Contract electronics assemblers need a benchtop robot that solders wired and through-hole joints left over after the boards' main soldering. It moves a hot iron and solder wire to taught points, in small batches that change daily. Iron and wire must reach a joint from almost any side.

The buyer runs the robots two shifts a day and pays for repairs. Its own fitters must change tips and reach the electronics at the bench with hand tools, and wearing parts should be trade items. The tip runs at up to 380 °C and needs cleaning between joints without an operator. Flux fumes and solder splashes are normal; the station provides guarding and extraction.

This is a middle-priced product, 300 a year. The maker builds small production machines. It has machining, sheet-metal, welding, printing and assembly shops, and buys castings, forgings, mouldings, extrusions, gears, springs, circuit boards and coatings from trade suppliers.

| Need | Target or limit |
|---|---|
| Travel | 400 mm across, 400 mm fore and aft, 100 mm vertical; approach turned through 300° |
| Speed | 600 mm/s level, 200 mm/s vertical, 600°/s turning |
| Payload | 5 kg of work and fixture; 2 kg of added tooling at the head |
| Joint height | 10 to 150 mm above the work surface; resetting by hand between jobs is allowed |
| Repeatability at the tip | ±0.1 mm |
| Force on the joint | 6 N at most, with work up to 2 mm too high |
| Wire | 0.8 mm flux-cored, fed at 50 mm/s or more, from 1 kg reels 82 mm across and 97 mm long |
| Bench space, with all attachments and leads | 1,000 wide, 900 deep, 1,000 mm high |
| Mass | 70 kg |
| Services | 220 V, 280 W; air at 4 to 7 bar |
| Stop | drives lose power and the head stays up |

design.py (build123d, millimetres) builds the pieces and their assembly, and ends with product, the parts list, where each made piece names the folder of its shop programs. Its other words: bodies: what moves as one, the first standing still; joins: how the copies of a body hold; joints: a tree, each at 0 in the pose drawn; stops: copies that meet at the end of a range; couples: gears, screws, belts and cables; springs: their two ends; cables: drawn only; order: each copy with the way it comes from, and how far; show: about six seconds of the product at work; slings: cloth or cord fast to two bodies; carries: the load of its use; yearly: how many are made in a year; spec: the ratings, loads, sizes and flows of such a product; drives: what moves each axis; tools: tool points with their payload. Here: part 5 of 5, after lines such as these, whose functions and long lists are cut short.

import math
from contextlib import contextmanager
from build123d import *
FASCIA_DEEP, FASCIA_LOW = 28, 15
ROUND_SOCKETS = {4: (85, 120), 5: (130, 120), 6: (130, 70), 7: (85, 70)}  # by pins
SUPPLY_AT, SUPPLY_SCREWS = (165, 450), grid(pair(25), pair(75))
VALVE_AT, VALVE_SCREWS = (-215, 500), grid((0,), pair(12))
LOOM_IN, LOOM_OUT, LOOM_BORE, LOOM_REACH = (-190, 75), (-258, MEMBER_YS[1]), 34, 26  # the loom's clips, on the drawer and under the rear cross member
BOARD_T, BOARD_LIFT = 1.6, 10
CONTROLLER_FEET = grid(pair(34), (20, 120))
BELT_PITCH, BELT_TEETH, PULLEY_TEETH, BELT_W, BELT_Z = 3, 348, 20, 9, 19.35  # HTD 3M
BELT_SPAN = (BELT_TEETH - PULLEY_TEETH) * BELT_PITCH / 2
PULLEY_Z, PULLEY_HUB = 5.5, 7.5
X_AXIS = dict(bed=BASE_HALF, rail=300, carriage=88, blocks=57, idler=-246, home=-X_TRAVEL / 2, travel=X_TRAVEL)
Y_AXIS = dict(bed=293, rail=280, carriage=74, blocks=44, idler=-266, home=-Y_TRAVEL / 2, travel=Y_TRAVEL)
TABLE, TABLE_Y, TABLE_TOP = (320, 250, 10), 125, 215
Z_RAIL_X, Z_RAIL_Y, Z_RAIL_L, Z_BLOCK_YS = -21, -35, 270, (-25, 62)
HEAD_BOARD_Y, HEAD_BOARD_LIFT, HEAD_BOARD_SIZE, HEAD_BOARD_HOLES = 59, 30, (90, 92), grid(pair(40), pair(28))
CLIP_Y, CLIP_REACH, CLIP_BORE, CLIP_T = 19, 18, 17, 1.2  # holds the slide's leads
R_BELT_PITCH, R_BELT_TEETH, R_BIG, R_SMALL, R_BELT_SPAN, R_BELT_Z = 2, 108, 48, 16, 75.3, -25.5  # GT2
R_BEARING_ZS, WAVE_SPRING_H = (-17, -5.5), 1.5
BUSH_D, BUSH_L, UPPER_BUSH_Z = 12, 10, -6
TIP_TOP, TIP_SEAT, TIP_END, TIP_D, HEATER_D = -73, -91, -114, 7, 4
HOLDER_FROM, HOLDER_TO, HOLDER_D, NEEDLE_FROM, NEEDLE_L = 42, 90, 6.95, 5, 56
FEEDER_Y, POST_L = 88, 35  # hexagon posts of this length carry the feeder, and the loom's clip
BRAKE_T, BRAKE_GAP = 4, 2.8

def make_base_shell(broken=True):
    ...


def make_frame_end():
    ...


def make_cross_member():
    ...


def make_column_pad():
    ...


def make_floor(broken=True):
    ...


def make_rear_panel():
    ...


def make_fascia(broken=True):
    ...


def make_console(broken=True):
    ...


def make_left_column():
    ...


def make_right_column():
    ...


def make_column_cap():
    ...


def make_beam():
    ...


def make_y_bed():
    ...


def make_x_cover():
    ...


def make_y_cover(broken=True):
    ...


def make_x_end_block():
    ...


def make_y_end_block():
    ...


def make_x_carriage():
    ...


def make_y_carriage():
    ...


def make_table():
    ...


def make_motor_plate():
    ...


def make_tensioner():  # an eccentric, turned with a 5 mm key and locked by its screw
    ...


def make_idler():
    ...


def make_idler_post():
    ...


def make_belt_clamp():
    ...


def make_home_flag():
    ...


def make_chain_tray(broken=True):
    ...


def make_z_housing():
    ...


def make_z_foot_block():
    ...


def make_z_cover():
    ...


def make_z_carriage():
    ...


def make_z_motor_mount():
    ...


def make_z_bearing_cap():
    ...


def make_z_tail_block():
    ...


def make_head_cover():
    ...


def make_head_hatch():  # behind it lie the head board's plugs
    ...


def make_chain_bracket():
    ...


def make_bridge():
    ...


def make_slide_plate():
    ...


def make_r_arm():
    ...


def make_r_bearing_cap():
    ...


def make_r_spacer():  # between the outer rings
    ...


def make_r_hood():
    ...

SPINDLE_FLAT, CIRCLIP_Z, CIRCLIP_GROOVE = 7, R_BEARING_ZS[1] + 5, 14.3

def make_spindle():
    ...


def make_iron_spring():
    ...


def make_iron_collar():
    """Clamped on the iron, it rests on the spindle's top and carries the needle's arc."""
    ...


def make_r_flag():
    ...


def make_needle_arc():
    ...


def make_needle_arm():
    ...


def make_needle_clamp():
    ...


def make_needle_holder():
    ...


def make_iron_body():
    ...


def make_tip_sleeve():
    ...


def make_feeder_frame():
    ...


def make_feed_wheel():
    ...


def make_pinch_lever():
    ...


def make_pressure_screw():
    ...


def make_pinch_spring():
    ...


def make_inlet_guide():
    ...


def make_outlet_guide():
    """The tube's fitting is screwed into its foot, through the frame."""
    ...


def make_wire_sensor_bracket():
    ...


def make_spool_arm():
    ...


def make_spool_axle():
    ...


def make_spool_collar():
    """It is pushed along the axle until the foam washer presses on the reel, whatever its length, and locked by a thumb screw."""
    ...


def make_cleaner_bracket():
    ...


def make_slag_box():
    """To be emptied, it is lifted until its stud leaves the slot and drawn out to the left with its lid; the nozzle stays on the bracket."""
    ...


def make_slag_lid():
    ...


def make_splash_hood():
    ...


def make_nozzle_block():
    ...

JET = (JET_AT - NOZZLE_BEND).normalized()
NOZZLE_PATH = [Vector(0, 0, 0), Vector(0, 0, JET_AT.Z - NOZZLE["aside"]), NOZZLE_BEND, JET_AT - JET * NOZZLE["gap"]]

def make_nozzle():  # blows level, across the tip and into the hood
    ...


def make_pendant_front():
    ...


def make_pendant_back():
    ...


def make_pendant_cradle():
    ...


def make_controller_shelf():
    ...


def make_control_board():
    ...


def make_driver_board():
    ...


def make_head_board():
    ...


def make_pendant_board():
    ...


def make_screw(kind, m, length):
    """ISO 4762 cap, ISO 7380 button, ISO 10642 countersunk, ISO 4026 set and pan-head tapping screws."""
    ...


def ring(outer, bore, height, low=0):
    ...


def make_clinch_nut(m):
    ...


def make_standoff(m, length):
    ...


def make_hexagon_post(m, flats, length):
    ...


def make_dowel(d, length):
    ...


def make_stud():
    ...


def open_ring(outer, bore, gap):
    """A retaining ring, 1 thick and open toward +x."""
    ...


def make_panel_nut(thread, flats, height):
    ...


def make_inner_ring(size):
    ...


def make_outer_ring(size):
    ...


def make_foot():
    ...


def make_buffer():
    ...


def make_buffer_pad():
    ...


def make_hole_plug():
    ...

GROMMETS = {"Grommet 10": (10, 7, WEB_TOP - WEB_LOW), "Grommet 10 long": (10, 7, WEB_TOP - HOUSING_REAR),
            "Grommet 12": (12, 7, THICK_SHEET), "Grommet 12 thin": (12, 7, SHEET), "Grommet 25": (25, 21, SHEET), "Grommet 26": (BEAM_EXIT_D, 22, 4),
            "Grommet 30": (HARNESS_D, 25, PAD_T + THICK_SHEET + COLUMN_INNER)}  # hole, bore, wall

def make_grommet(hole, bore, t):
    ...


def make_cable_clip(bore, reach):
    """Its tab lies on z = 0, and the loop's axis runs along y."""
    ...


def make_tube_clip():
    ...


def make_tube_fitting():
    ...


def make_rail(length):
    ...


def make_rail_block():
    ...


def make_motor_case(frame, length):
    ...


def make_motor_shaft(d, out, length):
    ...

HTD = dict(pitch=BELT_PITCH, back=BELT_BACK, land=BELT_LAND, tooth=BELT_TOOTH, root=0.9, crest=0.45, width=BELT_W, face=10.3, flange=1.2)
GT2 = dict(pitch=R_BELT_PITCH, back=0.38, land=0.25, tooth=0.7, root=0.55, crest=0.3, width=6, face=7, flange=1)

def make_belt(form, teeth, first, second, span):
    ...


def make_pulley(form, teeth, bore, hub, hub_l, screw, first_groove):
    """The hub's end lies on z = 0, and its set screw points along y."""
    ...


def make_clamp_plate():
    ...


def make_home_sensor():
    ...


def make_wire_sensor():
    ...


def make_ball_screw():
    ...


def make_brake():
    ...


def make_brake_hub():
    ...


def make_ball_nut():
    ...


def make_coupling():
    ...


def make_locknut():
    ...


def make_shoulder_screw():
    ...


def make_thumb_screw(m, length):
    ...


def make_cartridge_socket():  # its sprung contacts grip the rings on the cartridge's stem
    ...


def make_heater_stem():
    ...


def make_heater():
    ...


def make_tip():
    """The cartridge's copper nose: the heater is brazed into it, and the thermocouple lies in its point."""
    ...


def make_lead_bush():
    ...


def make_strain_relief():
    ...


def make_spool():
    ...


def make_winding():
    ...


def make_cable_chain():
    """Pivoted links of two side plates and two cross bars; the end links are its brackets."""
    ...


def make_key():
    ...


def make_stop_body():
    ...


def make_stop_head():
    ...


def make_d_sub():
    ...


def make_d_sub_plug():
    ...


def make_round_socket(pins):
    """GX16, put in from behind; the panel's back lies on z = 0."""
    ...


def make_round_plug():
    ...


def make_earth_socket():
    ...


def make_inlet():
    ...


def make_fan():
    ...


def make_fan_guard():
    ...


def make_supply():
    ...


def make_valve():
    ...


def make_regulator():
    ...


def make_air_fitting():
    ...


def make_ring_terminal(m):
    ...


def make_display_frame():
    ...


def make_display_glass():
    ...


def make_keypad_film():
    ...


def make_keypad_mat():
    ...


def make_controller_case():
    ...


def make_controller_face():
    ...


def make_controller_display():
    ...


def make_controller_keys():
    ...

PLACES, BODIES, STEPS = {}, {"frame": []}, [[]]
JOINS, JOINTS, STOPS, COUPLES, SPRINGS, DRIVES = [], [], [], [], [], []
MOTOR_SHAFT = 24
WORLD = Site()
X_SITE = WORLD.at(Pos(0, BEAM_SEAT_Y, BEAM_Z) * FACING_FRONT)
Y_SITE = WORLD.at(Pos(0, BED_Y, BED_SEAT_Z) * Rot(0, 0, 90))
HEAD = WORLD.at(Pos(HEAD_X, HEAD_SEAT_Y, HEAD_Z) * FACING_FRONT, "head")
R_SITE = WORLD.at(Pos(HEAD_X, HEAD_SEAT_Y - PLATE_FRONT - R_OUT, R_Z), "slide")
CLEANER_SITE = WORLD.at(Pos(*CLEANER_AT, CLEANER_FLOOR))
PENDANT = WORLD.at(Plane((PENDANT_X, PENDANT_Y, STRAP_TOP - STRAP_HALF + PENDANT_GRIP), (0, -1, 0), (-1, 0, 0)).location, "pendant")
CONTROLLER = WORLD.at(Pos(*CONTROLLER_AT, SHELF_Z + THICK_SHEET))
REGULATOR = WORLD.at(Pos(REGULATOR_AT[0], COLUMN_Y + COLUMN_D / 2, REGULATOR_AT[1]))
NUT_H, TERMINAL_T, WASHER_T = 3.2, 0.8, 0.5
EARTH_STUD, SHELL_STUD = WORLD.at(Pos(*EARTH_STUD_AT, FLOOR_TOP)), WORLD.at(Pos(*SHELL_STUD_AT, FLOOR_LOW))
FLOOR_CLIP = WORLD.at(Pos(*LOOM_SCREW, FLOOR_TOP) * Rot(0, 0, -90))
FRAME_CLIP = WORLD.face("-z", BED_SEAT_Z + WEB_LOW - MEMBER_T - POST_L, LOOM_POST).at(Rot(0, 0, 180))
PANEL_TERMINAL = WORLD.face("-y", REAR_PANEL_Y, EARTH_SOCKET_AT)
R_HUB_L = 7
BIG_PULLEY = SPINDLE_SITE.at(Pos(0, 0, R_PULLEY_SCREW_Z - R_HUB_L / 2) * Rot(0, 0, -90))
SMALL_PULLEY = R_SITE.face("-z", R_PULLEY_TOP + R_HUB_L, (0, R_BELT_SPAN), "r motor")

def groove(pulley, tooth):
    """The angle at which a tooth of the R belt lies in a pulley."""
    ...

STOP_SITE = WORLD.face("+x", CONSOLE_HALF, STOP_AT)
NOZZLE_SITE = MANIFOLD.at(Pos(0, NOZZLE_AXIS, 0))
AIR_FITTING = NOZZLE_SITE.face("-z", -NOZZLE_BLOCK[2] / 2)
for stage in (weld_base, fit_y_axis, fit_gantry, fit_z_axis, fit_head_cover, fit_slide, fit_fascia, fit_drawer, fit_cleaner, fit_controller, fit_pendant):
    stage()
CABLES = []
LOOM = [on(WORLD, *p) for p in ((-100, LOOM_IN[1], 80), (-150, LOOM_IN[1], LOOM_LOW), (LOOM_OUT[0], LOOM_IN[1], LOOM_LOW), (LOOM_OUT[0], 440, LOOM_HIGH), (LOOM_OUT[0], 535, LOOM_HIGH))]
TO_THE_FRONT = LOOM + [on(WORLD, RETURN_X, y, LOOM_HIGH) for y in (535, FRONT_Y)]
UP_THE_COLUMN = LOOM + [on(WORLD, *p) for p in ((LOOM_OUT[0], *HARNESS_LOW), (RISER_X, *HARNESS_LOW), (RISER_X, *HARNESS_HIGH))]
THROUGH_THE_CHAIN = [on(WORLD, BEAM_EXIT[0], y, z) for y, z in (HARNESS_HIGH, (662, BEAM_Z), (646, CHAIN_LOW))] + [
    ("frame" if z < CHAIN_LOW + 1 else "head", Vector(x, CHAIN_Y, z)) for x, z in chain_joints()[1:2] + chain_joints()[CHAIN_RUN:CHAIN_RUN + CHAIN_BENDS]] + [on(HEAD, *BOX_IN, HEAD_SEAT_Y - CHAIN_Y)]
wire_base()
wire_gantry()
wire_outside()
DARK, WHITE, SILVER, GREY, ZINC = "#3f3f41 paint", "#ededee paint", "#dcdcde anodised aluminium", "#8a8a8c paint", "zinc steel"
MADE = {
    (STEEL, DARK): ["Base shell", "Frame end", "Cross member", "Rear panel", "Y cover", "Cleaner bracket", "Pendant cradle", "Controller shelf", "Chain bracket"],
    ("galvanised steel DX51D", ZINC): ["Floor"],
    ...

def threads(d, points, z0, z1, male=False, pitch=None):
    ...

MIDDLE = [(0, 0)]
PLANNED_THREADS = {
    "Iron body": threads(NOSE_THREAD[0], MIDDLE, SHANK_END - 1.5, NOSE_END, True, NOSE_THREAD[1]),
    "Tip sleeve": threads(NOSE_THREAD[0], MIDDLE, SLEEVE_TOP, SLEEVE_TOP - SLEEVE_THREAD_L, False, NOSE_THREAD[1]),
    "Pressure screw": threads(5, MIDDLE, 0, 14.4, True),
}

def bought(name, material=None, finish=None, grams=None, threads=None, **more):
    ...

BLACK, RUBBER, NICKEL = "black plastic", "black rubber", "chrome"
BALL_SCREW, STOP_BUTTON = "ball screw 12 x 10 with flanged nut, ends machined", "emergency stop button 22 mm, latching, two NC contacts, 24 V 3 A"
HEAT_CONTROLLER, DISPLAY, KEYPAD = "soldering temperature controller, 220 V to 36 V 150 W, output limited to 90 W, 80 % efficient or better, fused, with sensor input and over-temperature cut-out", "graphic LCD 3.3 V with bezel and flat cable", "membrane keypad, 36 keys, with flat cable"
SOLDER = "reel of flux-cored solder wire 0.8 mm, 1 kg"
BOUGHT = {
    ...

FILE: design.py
    "Needle": bought("needle tube 1.6 x 0.3", "stainless steel 304", "stainless steel"),
    "Spool": bought(SOLDER, "PS", "#0c8a3c plastic", 70), "Solder wire": bought(SOLDER, "tin", "#a9b0ab paint", 1000),
    "Key": bought("push button 19 mm, NO, 24 V 2 A", "stainless steel 304", "stainless steel", 18, threads(19, MIDDLE, 0, -16, True, 1)),
    "Key nut": bought("panel nut M19x1", "brass", NICKEL, 4, threads(19, MIDDLE, 0, 3, False, 1)),
    "Stop switch": bought(STOP_BUTTON, "PA6", BLACK, 35, threads(22, MIDDLE, 0, -16, True, 1.5)), "Stop head": bought(STOP_BUTTON, "PC", "#c4161c plastic", 12),
    "Stop nut": bought("panel nut M22x1.5", "PA6", BLACK, 3, threads(22, MIDDLE, 0, 5, False, 1.5)),
    "D-sub socket": bought("D-sub 9 panel socket with solder cups", "steel", "#55565a paint", 7),
    "Pendant plug": bought("D-sub 9 plug with hood", "ABS", BLACK, 18),
    **{f"Socket {pins}-pin": bought(f"GX16 panel socket, {pins} pins, 5 A", "zinc", NICKEL, 9, threads(16, MIDDLE, 0, 11.5, True, 1)) for pins in ROUND_SOCKETS},
    "Socket nut": bought("panel nut M16x1", "brass", NICKEL, 3, threads(16, MIDDLE, 0, 3, False, 1)),
    "Controller plug": bought("GX16 cable plug, 5 A", "zinc", NICKEL, 16, threads(16, MIDDLE, 5, 12, False, 1)),
    "Iron plug": bought("GX16 cable plug, 6 pins, 5 A", "zinc", NICKEL, 16, threads(16, MIDDLE, 5, 12, False, 1)),
    "Earth socket": bought("4 mm earthing socket, M8", "brass", NICKEL, 7, threads(8, MIDDLE, 0, -14, True)),
    "Earth socket nut": bought("ISO4035 M8"), "Guide nut": bought("ISO4035 M6"),
    "Earth terminal": bought("ring terminal M4, 0.5 to 1.5 mm2", "copper", "tin", 2), "Panel terminal": bought("ring terminal M8, 0.5 to 1.5 mm2", "copper", "tin", 3),
    "Mains inlet": bought("IEC C14 inlet 250 V 6 A with fuse and two-pole switch", "PA6", BLACK, 28),
    "Fan": bought("fan 80 x 25, 24 V 2 W", "PBT-GF30", BLACK, 75), "Fan guard": bought("wire finger guard for an 80 mm fan", "steel", NICKEL),
    "Power supply": bought("enclosed power supply 220 V to 24 V 8.8 A 200 W, 80 % efficient or better", "aluminium", "aluminium", 660, threads(4, SUPPLY_SCREWS, 0, 6)),
    "Air valve": bought("solenoid valve 2/2, 24 V 3 W, with 6 mm push-in fittings", "aluminium", BLACK, 110, threads(4, VALVE_SCREWS, 0, 7)),
    "Air regulator": bought("air filter regulator 0.7 MPa with 6 mm push-in fittings", "aluminium", "#c9c9cc paint", 170),
    "Air fitting": bought("push-in fitting M5 for 6 mm tube", "brass", "#e6e6e8 paint", 7, threads(5, MIDDLE, 0, -4, True)),
    "Display frame": bought(DISPLAY, "ABS", "#101216 plastic", 35), "Display glass": bought(DISPLAY, "glass", "#0c10d8 plastic", 6),
    "Keypad mat": bought(KEYPAD, "PET", "#35363a plastic", 8), "Keypad film": bought(KEYPAD, "PET", "#cfcfd0 plastic", 2),
    "Controller case": bought(HEAT_CONTROLLER, "aluminium", DARK, 1900, threads(4, CONTROLLER_FEET, 0, 10)), "Controller face": bought(HEAT_CONTROLLER, "ABS", "#d9dadb plastic", 60),
    "Controller display": bought(HEAT_CONTROLLER, "glass", "#4a8fd0 plastic", 5), "Controller keys": bought(HEAT_CONTROLLER, "silicone", "#128a8a plastic", 4),
}
PIECES = {name: {"folder": name.lower().replace(" ", "_"), "material": material, "finish": finish} for (material, finish), names in MADE.items() for name in names} | BOUGHT
for name, planned in PLANNED_THREADS.items():
    PIECES[name]["threads"] = planned


def placed(name, part):
    return [place * part for place in PLACES[name]]


if __name__ == "__main__":
    assembly = Compound(children=[
        *placed("Base shell", make_base_shell()),  # Base shell
        *placed("Cross member", make_cross_member()),  # Cross member
        *placed("Column pad", make_column_pad()),  # Column pad
        *placed("Frame end", make_frame_end()),  # Frame end
        *placed("Y bed", make_y_bed()),  # Y bed
        *placed("Idler post", make_idler_post()),  # Idler post
        *placed("Motor plate", make_motor_plate()),  # Motor plate
        *placed("Tensioner", make_tensioner()),  # Tensioner
        *placed("Idler", make_idler()),  # Idler
        *placed("Belt clamp", make_belt_clamp()),  # Belt clamp
        *placed("Y carriage", make_y_carriage()),  # Y carriage
        *placed("Home flag", make_home_flag()),  # Home flag
        *placed("Y end block", make_y_end_block()),  # Y end block
        *placed("Y cover", make_y_cover()),  # Y cover
        *placed("Table", make_table()),  # Table
        *placed("Beam", make_beam()),  # Beam
        *placed("X carriage", make_x_carriage()),  # X carriage
        *placed("X end block", make_x_end_block()),  # X end block
        *placed("X cover", make_x_cover()),  # X cover
        *placed("Left column", make_left_column()),  # Left column
        *placed("Column cap", make_column_cap()),  # Column cap
        *placed("Right column", make_right_column()),  # Right column
        *placed("Chain tray", make_chain_tray()),  # Chain tray
        *placed("Z housing", make_z_housing()),  # Z housing
        *placed("Z tail block", make_z_tail_block()),  # Z tail block
        *placed("Z carriage", make_z_carriage()),  # Z carriage
        *placed("Z motor mount", make_z_motor_mount()),  # Z motor mount
        *placed("Z bearing cap", make_z_bearing_cap()),  # Z bearing cap
        *placed("Z foot block", make_z_foot_block()),  # Z foot block
        *placed("Z cover", make_z_cover()),  # Z cover
        *placed("Head cover", make_head_cover()),  # Head cover
        *placed("Head hatch", make_head_hatch()),  # Head hatch
        *placed("Head board", make_head_board()),  # Head board
        *placed("Chain bracket", make_chain_bracket()),  # Chain bracket
        *placed("Bridge", make_bridge()),  # Bridge
        *placed("Slide plate", make_slide_plate()),  # Slide plate
        *placed("R arm", make_r_arm()),  # R arm
        *placed("R spacer", make_r_spacer()),  # R spacer
        *placed("R bearing cap", make_r_bearing_cap()),  # R bearing cap
        *placed("R hood", make_r_hood()),  # R hood
        *placed("Spindle", make_spindle()),  # Spindle
        *placed("Iron collar", make_iron_collar()),  # Iron collar
        *placed("R flag", make_r_flag()),  # R flag
        *placed("Iron body", make_iron_body()),  # Iron body
        *placed("Iron spring", make_iron_spring()),  # Iron spring
        *placed("Tip sleeve", make_tip_sleeve()),  # Tip sleeve
        *placed("Needle arc", make_needle_arc()),  # Needle arc
        *placed("Needle clamp", make_needle_clamp()),  # Needle clamp
        *placed("Needle arm", make_needle_arm()),  # Needle arm
        *placed("Needle holder", make_needle_holder()),  # Needle holder
        *placed("Feeder frame", make_feeder_frame()),  # Feeder frame
        *placed("Inlet guide", make_inlet_guide()),  # Inlet guide
        *placed("Outlet guide", make_outlet_guide()),  # Outlet guide
        *placed("Feed wheel", make_feed_wheel()),  # Feed wheel
        *placed("Pinch lever", make_pinch_lever()),  # Pinch lever
        *placed("Pinch spring", make_pinch_spring()),  # Pinch spring
        *placed("Pressure screw", make_pressure_screw()),  # Pressure screw
        *placed("Wire sensor bracket", make_wire_sensor_bracket()),  # Wire sensor bracket
        *placed("Spool arm", make_spool_arm()),  # Spool arm
        *placed("Spool axle", make_spool_axle()),  # Spool axle
        *placed("Spool collar", make_spool_collar()),  # Spool collar
        *placed("Fascia", make_fascia()),  # Fascia
        *placed("Console", make_console()),  # Console
        *placed("Floor", make_floor()),  # Floor
        *placed("Control board", make_control_board()),  # Control board
        *placed("Driver board", make_driver_board()),  # Driver board
        *placed("Rear panel", make_rear_panel()),  # Rear panel
        *placed("Cleaner bracket", make_cleaner_bracket()),  # Cleaner bracket
        *placed("Slag box", make_slag_box()),  # Slag box
        *placed("Nozzle block", make_nozzle_block()),  # Nozzle block
        *placed("Nozzle", make_nozzle()),  # Nozzle
        *placed("Slag lid", make_slag_lid()),  # Slag lid
        *placed("Splash hood", make_splash_hood()),  # Splash hood
        *placed("Controller shelf", make_controller_shelf()),  # Controller shelf
        *placed("Pendant cradle", make_pendant_cradle()),  # Pendant cradle
        *placed("Pendant front", make_pendant_front()),  # Pendant front
        *placed("Pendant board", make_pendant_board()),  # Pendant board
        *placed("Pendant back", make_pendant_back()),  # Pendant back
        *placed("Clinch nut M6", make_clinch_nut(6)),  # Clinch nut M6
        *placed("Clinch nut M4", make_clinch_nut(4)),  # Clinch nut M4
        *placed("Nut M4", make_panel_nut(4, 7, NUT_H)),  # Nut M4
        *placed("Earth terminal", make_ring_terminal(4)),  # Earth terminal
        *placed("Toothed washer", ring(8, 4.3, WASHER_T)),  # Toothed washer
        *placed("Loom clip", make_cable_clip(LOOM_BORE, LOOM_REACH)),  # Loom clip
        *placed("Foot", make_foot()),  # Foot
        *placed("Grommet 12", make_grommet(*GROMMETS["Grommet 12"])),  # Grommet 12
        *placed("Y rail", make_rail(2 * Y_AXIS["rail"])),  # Y rail
        *placed("Home sensor", make_home_sensor()),  # Home sensor
        *placed("Grommet 10", make_grommet(*GROMMETS["Grommet 10"])),  # Grommet 10
        *placed("Motor 57", make_motor_case(57, 56)),  # Motor 57
        *placed("Motor 57 shaft", make_motor_shaft(8, MOTOR_SHAFT, 56)),  # Motor 57 shaft
        *placed("Drive pulley", make_pulley(HTD, PULLEY_TEETH, 8, 16, PULLEY_HUB, 3, 180 / PULLEY_TEETH)),  # Drive pulley
        *placed("Axis belt", make_belt(HTD, BELT_TEETH, PULLEY_TEETH, PULLEY_TEETH, BELT_SPAN)),  # Axis belt
        *placed("Inner ring 686", make_inner_ring("686")),  # Inner ring 686
        *placed("Outer ring 686", make_outer_ring("686")),  # Outer ring 686
        *placed("Clamp plate", make_clamp_plate()),  # Clamp plate
        *placed("Rail block", make_rail_block()),  # Rail block
        *placed("Buffer", make_buffer()),  # Buffer
        *placed("Buffer pad", make_buffer_pad()),  # Buffer pad
        *placed("X rail", make_rail(2 * X_AXIS["rail"])),  # X rail
        *placed("Hole plug", make_hole_plug()),  # Hole plug
        *placed("Clinch nut M3", make_clinch_nut(3)),  # Clinch nut M3
        *placed("Grommet 26", make_grommet(*GROMMETS["Grommet 26"])),  # Grommet 26
        *placed("Grommet 30", make_grommet(*GROMMETS["Grommet 30"])),  # Grommet 30
        *placed("Z rail", make_rail(Z_RAIL_L)),  # Z rail
        *placed("Inner ring 688", make_inner_ring("688")),  # Inner ring 688
        *placed("Outer ring 688", make_outer_ring("688")),  # Outer ring 688
        *placed("Ball screw", make_ball_screw()),  # Ball screw
        *placed("Ball nut", make_ball_nut()),  # Ball nut
        *placed("Z brake", make_brake()),  # Z brake
        *placed("Z brake hub", make_brake_hub()),  # Z brake hub
        *placed("Inner ring 7900", make_inner_ring("7900")),  # Inner ring 7900
        *placed("Outer ring 7900", make_outer_ring("7900")),  # Outer ring 7900
        *placed("Locknut", make_locknut()),  # Locknut
        *placed("Grommet 10 long", make_grommet(*GROMMETS["Grommet 10 long"])),  # Grommet 10 long
        *placed("Coupling", make_coupling()),  # Coupling
        *placed("Board standoff", make_standoff(3, BOARD_LIFT)),  # Board standoff
        *placed("Board post", make_hexagon_post(3, 5.5, HEAD_BOARD_LIFT)),  # Board post
        *placed("Grommet 25", make_grommet(*GROMMETS["Grommet 25"])),  # Grommet 25
        *placed("Cable chain", make_cable_chain()),  # Cable chain
        *placed("Inner ring 6802", make_inner_ring("6802")),  # Inner ring 6802
        *placed("Outer ring 6802", make_outer_ring("6802")),  # Outer ring 6802
        *placed("Wave spring", ring(23.8, 20.5, WAVE_SPRING_H)),  # Wave spring
        *placed("Spindle clip", open_ring(17.5, CIRCLIP_GROOVE, 4)),  # Spindle clip
        *placed("Iron bush", ring(BUSH_D, 10.02, BUSH_L)),  # Iron bush
        *placed("Iron clip", open_ring(16, 8, 7)),  # Iron clip
        *placed("R motor", make_motor_case(42, 40)),  # R motor
        *placed("R motor shaft", make_motor_shaft(5, MOTOR_SHAFT, 40)),  # R motor shaft
        *placed("R motor pulley", make_pulley(GT2, R_SMALL, 5, 13, R_HUB_L, 3, groove(SMALL_PULLEY, 40))),  # R motor pulley
        *placed("Spindle pulley", make_pulley(GT2, R_BIG, 15, 25, R_HUB_L, 4, groove(BIG_PULLEY, 95))),  # Spindle pulley
        *placed("R belt", make_belt(GT2, R_BELT_TEETH, R_BIG, R_SMALL, R_BELT_SPAN)),  # R belt
        *placed("Cartridge socket", make_cartridge_socket()),  # Cartridge socket
        *placed("Lead bush", make_lead_bush()),  # Lead bush
        *placed("Heater stem", make_heater_stem()),  # Heater stem
        *placed("Heater", make_heater()),  # Heater
        *placed("Tip", make_tip()),  # Tip
        *placed("Tube clip", make_tube_clip()),  # Tube clip
        *placed("Tube fitting", make_tube_fitting()),  # Tube fitting
        *placed("Needle", ring(1.6, 1, NEEDLE_L)),  # Needle
        *placed("Thumb screw", make_thumb_screw(3, 6)),  # Thumb screw
        *placed("Spool screw", make_thumb_screw(4, 10)),  # Spool screw
        *placed("Hexagon post", make_hexagon_post(4, 7, POST_L)),  # Hexagon post
        *placed("Clinch nut M5", make_clinch_nut(5)),  # Clinch nut M5
        *placed("Feed motor", make_motor_case(42, 34)),  # Feed motor
        *placed("Feed motor shaft", make_motor_shaft(5, MOTOR_SHAFT, 34)),  # Feed motor shaft
        *placed("Guide nut", make_panel_nut(6, 10, 3.2)),  # Guide nut
        *placed("Inner ring 624", make_inner_ring("624")),  # Inner ring 624
        *placed("Outer ring 624", make_outer_ring("624")),  # Outer ring 624
        *placed("Shoulder screw", make_shoulder_screw()),  # Shoulder screw
        *placed("Setting nut", make_panel_nut(5, 8, 2.5)),  # Setting nut
        *placed("Wire sensor", make_wire_sensor()),  # Wire sensor
        *placed("Spool", make_spool()),  # Spool
        *placed("Solder wire", make_winding()),  # Solder wire
        *placed("Brake washer", ring(24, 12, BRAKE_T)),  # Brake washer
        *placed("Cable clip", make_cable_clip(CLIP_BORE, CLIP_REACH)),  # Cable clip
        *placed("Fascia standoff", make_standoff(4, FASCIA_DEEP)),  # Fascia standoff
        *placed("Key", make_key()),  # Key
        *placed("Key nut", make_panel_nut(19, 22, 3)),  # Key nut
        *placed("Stop switch", make_stop_body()),  # Stop switch
        *placed("Stop head", make_stop_head()),  # Stop head
        *placed("Stop nut", make_panel_nut(22, 27, 5)),  # Stop nut
        *placed("D-sub socket", make_d_sub()),  # D-sub socket
        *placed("Nut M3", make_panel_nut(3, 5.5, 2.4)),  # Nut M3
        *placed("Power supply", make_supply()),  # Power supply
        *placed("Air valve", make_valve()),  # Air valve
        *placed("Fan", make_fan()),  # Fan
        *placed("Fan guard", make_fan_guard()),  # Fan guard
        *placed("Tapping screw 4.8x13", make_screw("TAPPING", 4.8, 13)),  # Tapping screw 4.8x13
        *placed("Mains inlet", make_inlet()),  # Mains inlet
        *placed("Socket 4-pin", make_round_socket(4)),  # Socket 4-pin
        *placed("Socket 5-pin", make_round_socket(5)),  # Socket 5-pin

        *placed("Socket 6-pin", make_round_socket(6)),  # Socket 6-pin
        *placed("Socket 7-pin", make_round_socket(7)),  # Socket 7-pin
        *placed("Socket nut", make_panel_nut(16, 19, 3)),  # Socket nut
        *placed("Earth socket", make_earth_socket()),  # Earth socket
        *placed("Panel terminal", make_ring_terminal(8)),  # Panel terminal
        *placed("Earth socket nut", make_panel_nut(8, 13, 4)),  # Earth socket nut
        *placed("Grommet 12 thin", make_grommet(*GROMMETS["Grommet 12 thin"])),  # Grommet 12 thin
        *placed("Pendant plug", make_d_sub_plug()),  # Pendant plug
        *placed("Controller plug", make_round_plug()),  # Controller plug
        *placed("Iron plug", make_round_plug()),  # Iron plug
        *placed("Box stud", make_stud()),  # Box stud
        *placed("Air fitting", make_air_fitting()),  # Air fitting
        *placed("Air regulator", make_regulator()),  # Air regulator
        *placed("Controller case", make_controller_case()),  # Controller case
        *placed("Controller face", make_controller_face()),  # Controller face
        *placed("Controller display", make_controller_display()),  # Controller display
        *placed("Controller keys", make_controller_keys()),  # Controller keys
        *placed("Display frame", make_display_frame()),  # Display frame
        *placed("Display glass", make_display_glass()),  # Display glass
        *placed("Keypad mat", make_keypad_mat()),  # Keypad mat
        *placed("Keypad film", make_keypad_film()),  # Keypad film
        *placed("Strain relief", make_strain_relief()),  # Strain relief
        *placed("Tapping screw 2.9x13", make_screw("TAPPING", 2.9, 13)),  # Tapping screw 2.9x13
        *placed("Dowel 3x8", make_dowel(3, 8)),  # Dowel 3x8
        *placed("Dowel 4x16", make_dowel(4, 16)),  # Dowel 4x16
        *placed("Dowel 4x24", make_dowel(4, 24)),  # Dowel 4x24
        *placed("Dowel 8x16", make_dowel(8, 16)),  # Dowel 8x16
        *placed("Button screw M3x6", make_screw("ISO7380", 3, 6)),  # Button screw M3x6
        *placed("Button screw M3x8", make_screw("ISO7380", 3, 8)),  # Button screw M3x8
        *placed("Button screw M4x10", make_screw("ISO7380", 4, 10)),  # Button screw M4x10
        *placed("Button screw M4x12", make_screw("ISO7380", 4, 12)),  # Button screw M4x12
        *placed("Button screw M4x20", make_screw("ISO7380", 4, 20)),  # Button screw M4x20
        *placed("Button screw M4x30", make_screw("ISO7380", 4, 30)),  # Button screw M4x30
        *placed("Button screw M4x5", make_screw("ISO7380", 4, 5)),  # Button screw M4x5
        *placed("Button screw M4x6", make_screw("ISO7380", 4, 6)),  # Button screw M4x6
        *placed("Button screw M4x8", make_screw("ISO7380", 4, 8)),  # Button screw M4x8
        *placed("Cap screw M3x12", make_screw("ISO4762", 3, 12)),  # Cap screw M3x12
        *placed("Cap screw M3x16", make_screw("ISO4762", 3, 16)),  # Cap screw M3x16
        *placed("Cap screw M3x18", make_screw("ISO4762", 3, 18)),  # Cap screw M3x18
        *placed("Cap screw M3x20", make_screw("ISO4762", 3, 20)),  # Cap screw M3x20
        *placed("Cap screw M3x35", make_screw("ISO4762", 3, 35)),  # Cap screw M3x35
        *placed("Cap screw M4x10", make_screw("ISO4762", 4, 10)),  # Cap screw M4x10
        *placed("Cap screw M4x12", make_screw("ISO4762", 4, 12)),  # Cap screw M4x12
        *placed("Cap screw M4x14", make_screw("ISO4762", 4, 14)),  # Cap screw M4x14
        *placed("Cap screw M4x16", make_screw("ISO4762", 4, 16)),  # Cap screw M4x16
        *placed("Cap screw M4x20", make_screw("ISO4762", 4, 20)),  # Cap screw M4x20
        *placed("Cap screw M4x40", make_screw("ISO4762", 4, 40)),  # Cap screw M4x40
        *placed("Cap screw M4x45", make_screw("ISO4762", 4, 45)),  # Cap screw M4x45
        *placed("Cap screw M5x10", make_screw("ISO4762", 5, 10)),  # Cap screw M5x10
        *placed("Cap screw M5x12", make_screw("ISO4762", 5, 12)),  # Cap screw M5x12
        *placed("Cap screw M5x16", make_screw("ISO4762", 5, 16)),  # Cap screw M5x16
        *placed("Cap screw M6x12", make_screw("ISO4762", 6, 12)),  # Cap screw M6x12
        *placed("Cap screw M6x16", make_screw("ISO4762", 6, 16)),  # Cap screw M6x16
        *placed("Cap screw M6x20", make_screw("ISO4762", 6, 20)),  # Cap screw M6x20
        *placed("Cap screw M6x25", make_screw("ISO4762", 6, 25)),  # Cap screw M6x25
        *placed("Countersunk screw M3x10", make_screw("ISO10642", 3, 10)),  # Countersunk screw M3x10
        *placed("Countersunk screw M3x8", make_screw("ISO10642", 3, 8)),  # Countersunk screw M3x8
        *placed("Countersunk screw M4x16", make_screw("ISO10642", 4, 16)),  # Countersunk screw M4x16
        *placed("Countersunk screw M4x8", make_screw("ISO10642", 4, 8)),  # Countersunk screw M4x8
        *placed("Countersunk screw M5x20", make_screw("ISO10642", 5, 20)),  # Countersunk screw M5x20
        *placed("Set screw M3x4", make_screw("ISO4026", 3, 4)),  # Set screw M3x4
        *placed("Set screw M4x6", make_screw("ISO4026", 4, 6)),  # Set screw M4x6
    ])

product = {
    "name": "Four-axis benchtop soldering robot",
    "yearly": 300,
    "pieces": PIECES,
    "bodies": BODIES,
    "joins": JOINS,
    "joints": JOINTS,
    "stops": STOPS,
    "couples": COUPLES,
    "springs": SPRINGS,
    "slings": [["Cable chain-1", "frame", "head"]],
    "drives": DRIVES,
    # As drawn the tip works from 68 to 168 above the table; with the R unit set four rows lower, from 8 to 108. The 2 kg are what the slide may carry, not the tip itself
    "tools": [{"on": "Tip-1", "at": R_SITE.point(0, 0, TIP_END), "payload_kg": 2}, {"on": "Table-1", "at": [0, TABLE_Y, TABLE_TOP], "payload_kg": 5}],
    # Rails
    #   220 V 1.3 A: inlet with fuse and two-pole switch, three 0.75 mm2 cores to the supply; earth under its own nut on the floor's stud, and on to supply, shell and rear panel
    #   24 V 8.8 A: enclosed supply, 2 x 1.25 mm2 to the control board
    #   24 V drives, 7 A fuse, 4.8 A at most: two force-guided relays in series, then a soft start (2.2 A into the drivers' capacitors); 2 x 1 mm2 from driver board to driver board
    #   24 V signals, 1.5 A fuse: sensors 5 x 15 mA, valve 125 mA, fan 85 mA, relay coils 2 x 29 mA, brake 210 mA, converter
    #   5 V 0.5 A (step-down converter) and 3.3 V 0.15 A (regulator): control board and the drivers' logic; 5 V also feeds the pendant, which makes its own 3.3 V
    #   36 V for the iron, limited to 90 W: the heating controller, which has its own mains cord and fuse
    #   Air at 4 bar: regulator, 6 mm tube, valve, 6 mm tube, the cleaner's nozzle
    # Motors: open-loop steppers, a driver board each (to 2.8 A), 9 cores to the control board for step, direction, SPI and 3.3 V
    #   Y 2.8 A: 4 x 0.5 mm2 through the loom to the bed.  X 2.8 A: 4 x 0.5 mm2 up the left column into the beam
    #   Z 2.8 A in 4 x 0.5 mm2, R 1.5 A and feed 1.2 A in 4 x 0.33 mm2, through column and chain to the head board; R and feed go on over the arch to the slide
    #   Z brake, 24 V 210 mA: an output of the control board, fed through the stop button, 2 cores from the head board. Unpowered it holds 188 N, against 60 N of slide and payload
    # Inputs, each through an optocoupler of the control board
    #   X and Y home sensors: 3 cores each.  Z and R home sensors and the wire sensor: 3 cores each to the head board, then 7 cores through the chain, the brake's among them
    #   Stop button: 4 cores; one contact breaks the coils of both relays and of the brake, the other is read.  The relays' break contacts, in series: a welded relay bars the next start
    #   Key box and spare sockets: 4 and 7 cores.  The five front keys go to pulled-up pins
    # Outputs of the control board's driver: relays, valve (2 cores), "no wire" to the heating controller (5-pin socket), two spares.  The fan runs on 24 V (2 cores)
    # Iron: heater pair, thermocouple pair and earth from the rear 6-pin socket through column and chain to the head's socket, and by the iron's own lead to the cartridge's socket
    # Pendant: RS-422 and 5 V, 6 cores, with a TVS array on each pair at both ends.  Console socket: RS-232, 3 cores, with a TVS array at the control board's plug
    "cables": CABLES,
    "order": STEPS[0],
    "show": [
        {"move": {"x": 200, "y": 220, "r": -60}, "seconds": 1.2},
        {"move": {"z": -100}, "seconds": 0.6},
        {"move": {"feed": 120}, "seconds": 0.5},
        {"move": {"z": -50}, "seconds": 0.4},
        {"move": {"x": 370, "y": 300, "r": -200}, "seconds": 0.9},
        {"move": {"z": -100}, "seconds": 0.4},
        {"move": {"feed": 240}, "seconds": 0.5},
        {"move": {"z": 0}, "seconds": 0.6},
        {"move": {"x": 0, "y": 0, "r": 0}, "seconds": 1.2},
    ],
    "carries": [{"on": ["Table-1"], "newtons": 50}],
    # The cartridge heats at its front only: sleeve and stem pass some 4 W back, which leaves the stem at about 70 C inside the spindle
    "spec": {"grams": 55000, "volts": 220, "watts": 280, "hot": {"Heater-1": 380, "Heater stem-1": 70},
             "flows": [{"of": "air", "bar": 4, "in": AIR_FITTING.point(0, 0, 5), "out": NOZZLE_SITE.point(*NOZZLE_PATH[-1] - JET), "bore": 1.5}]},
}
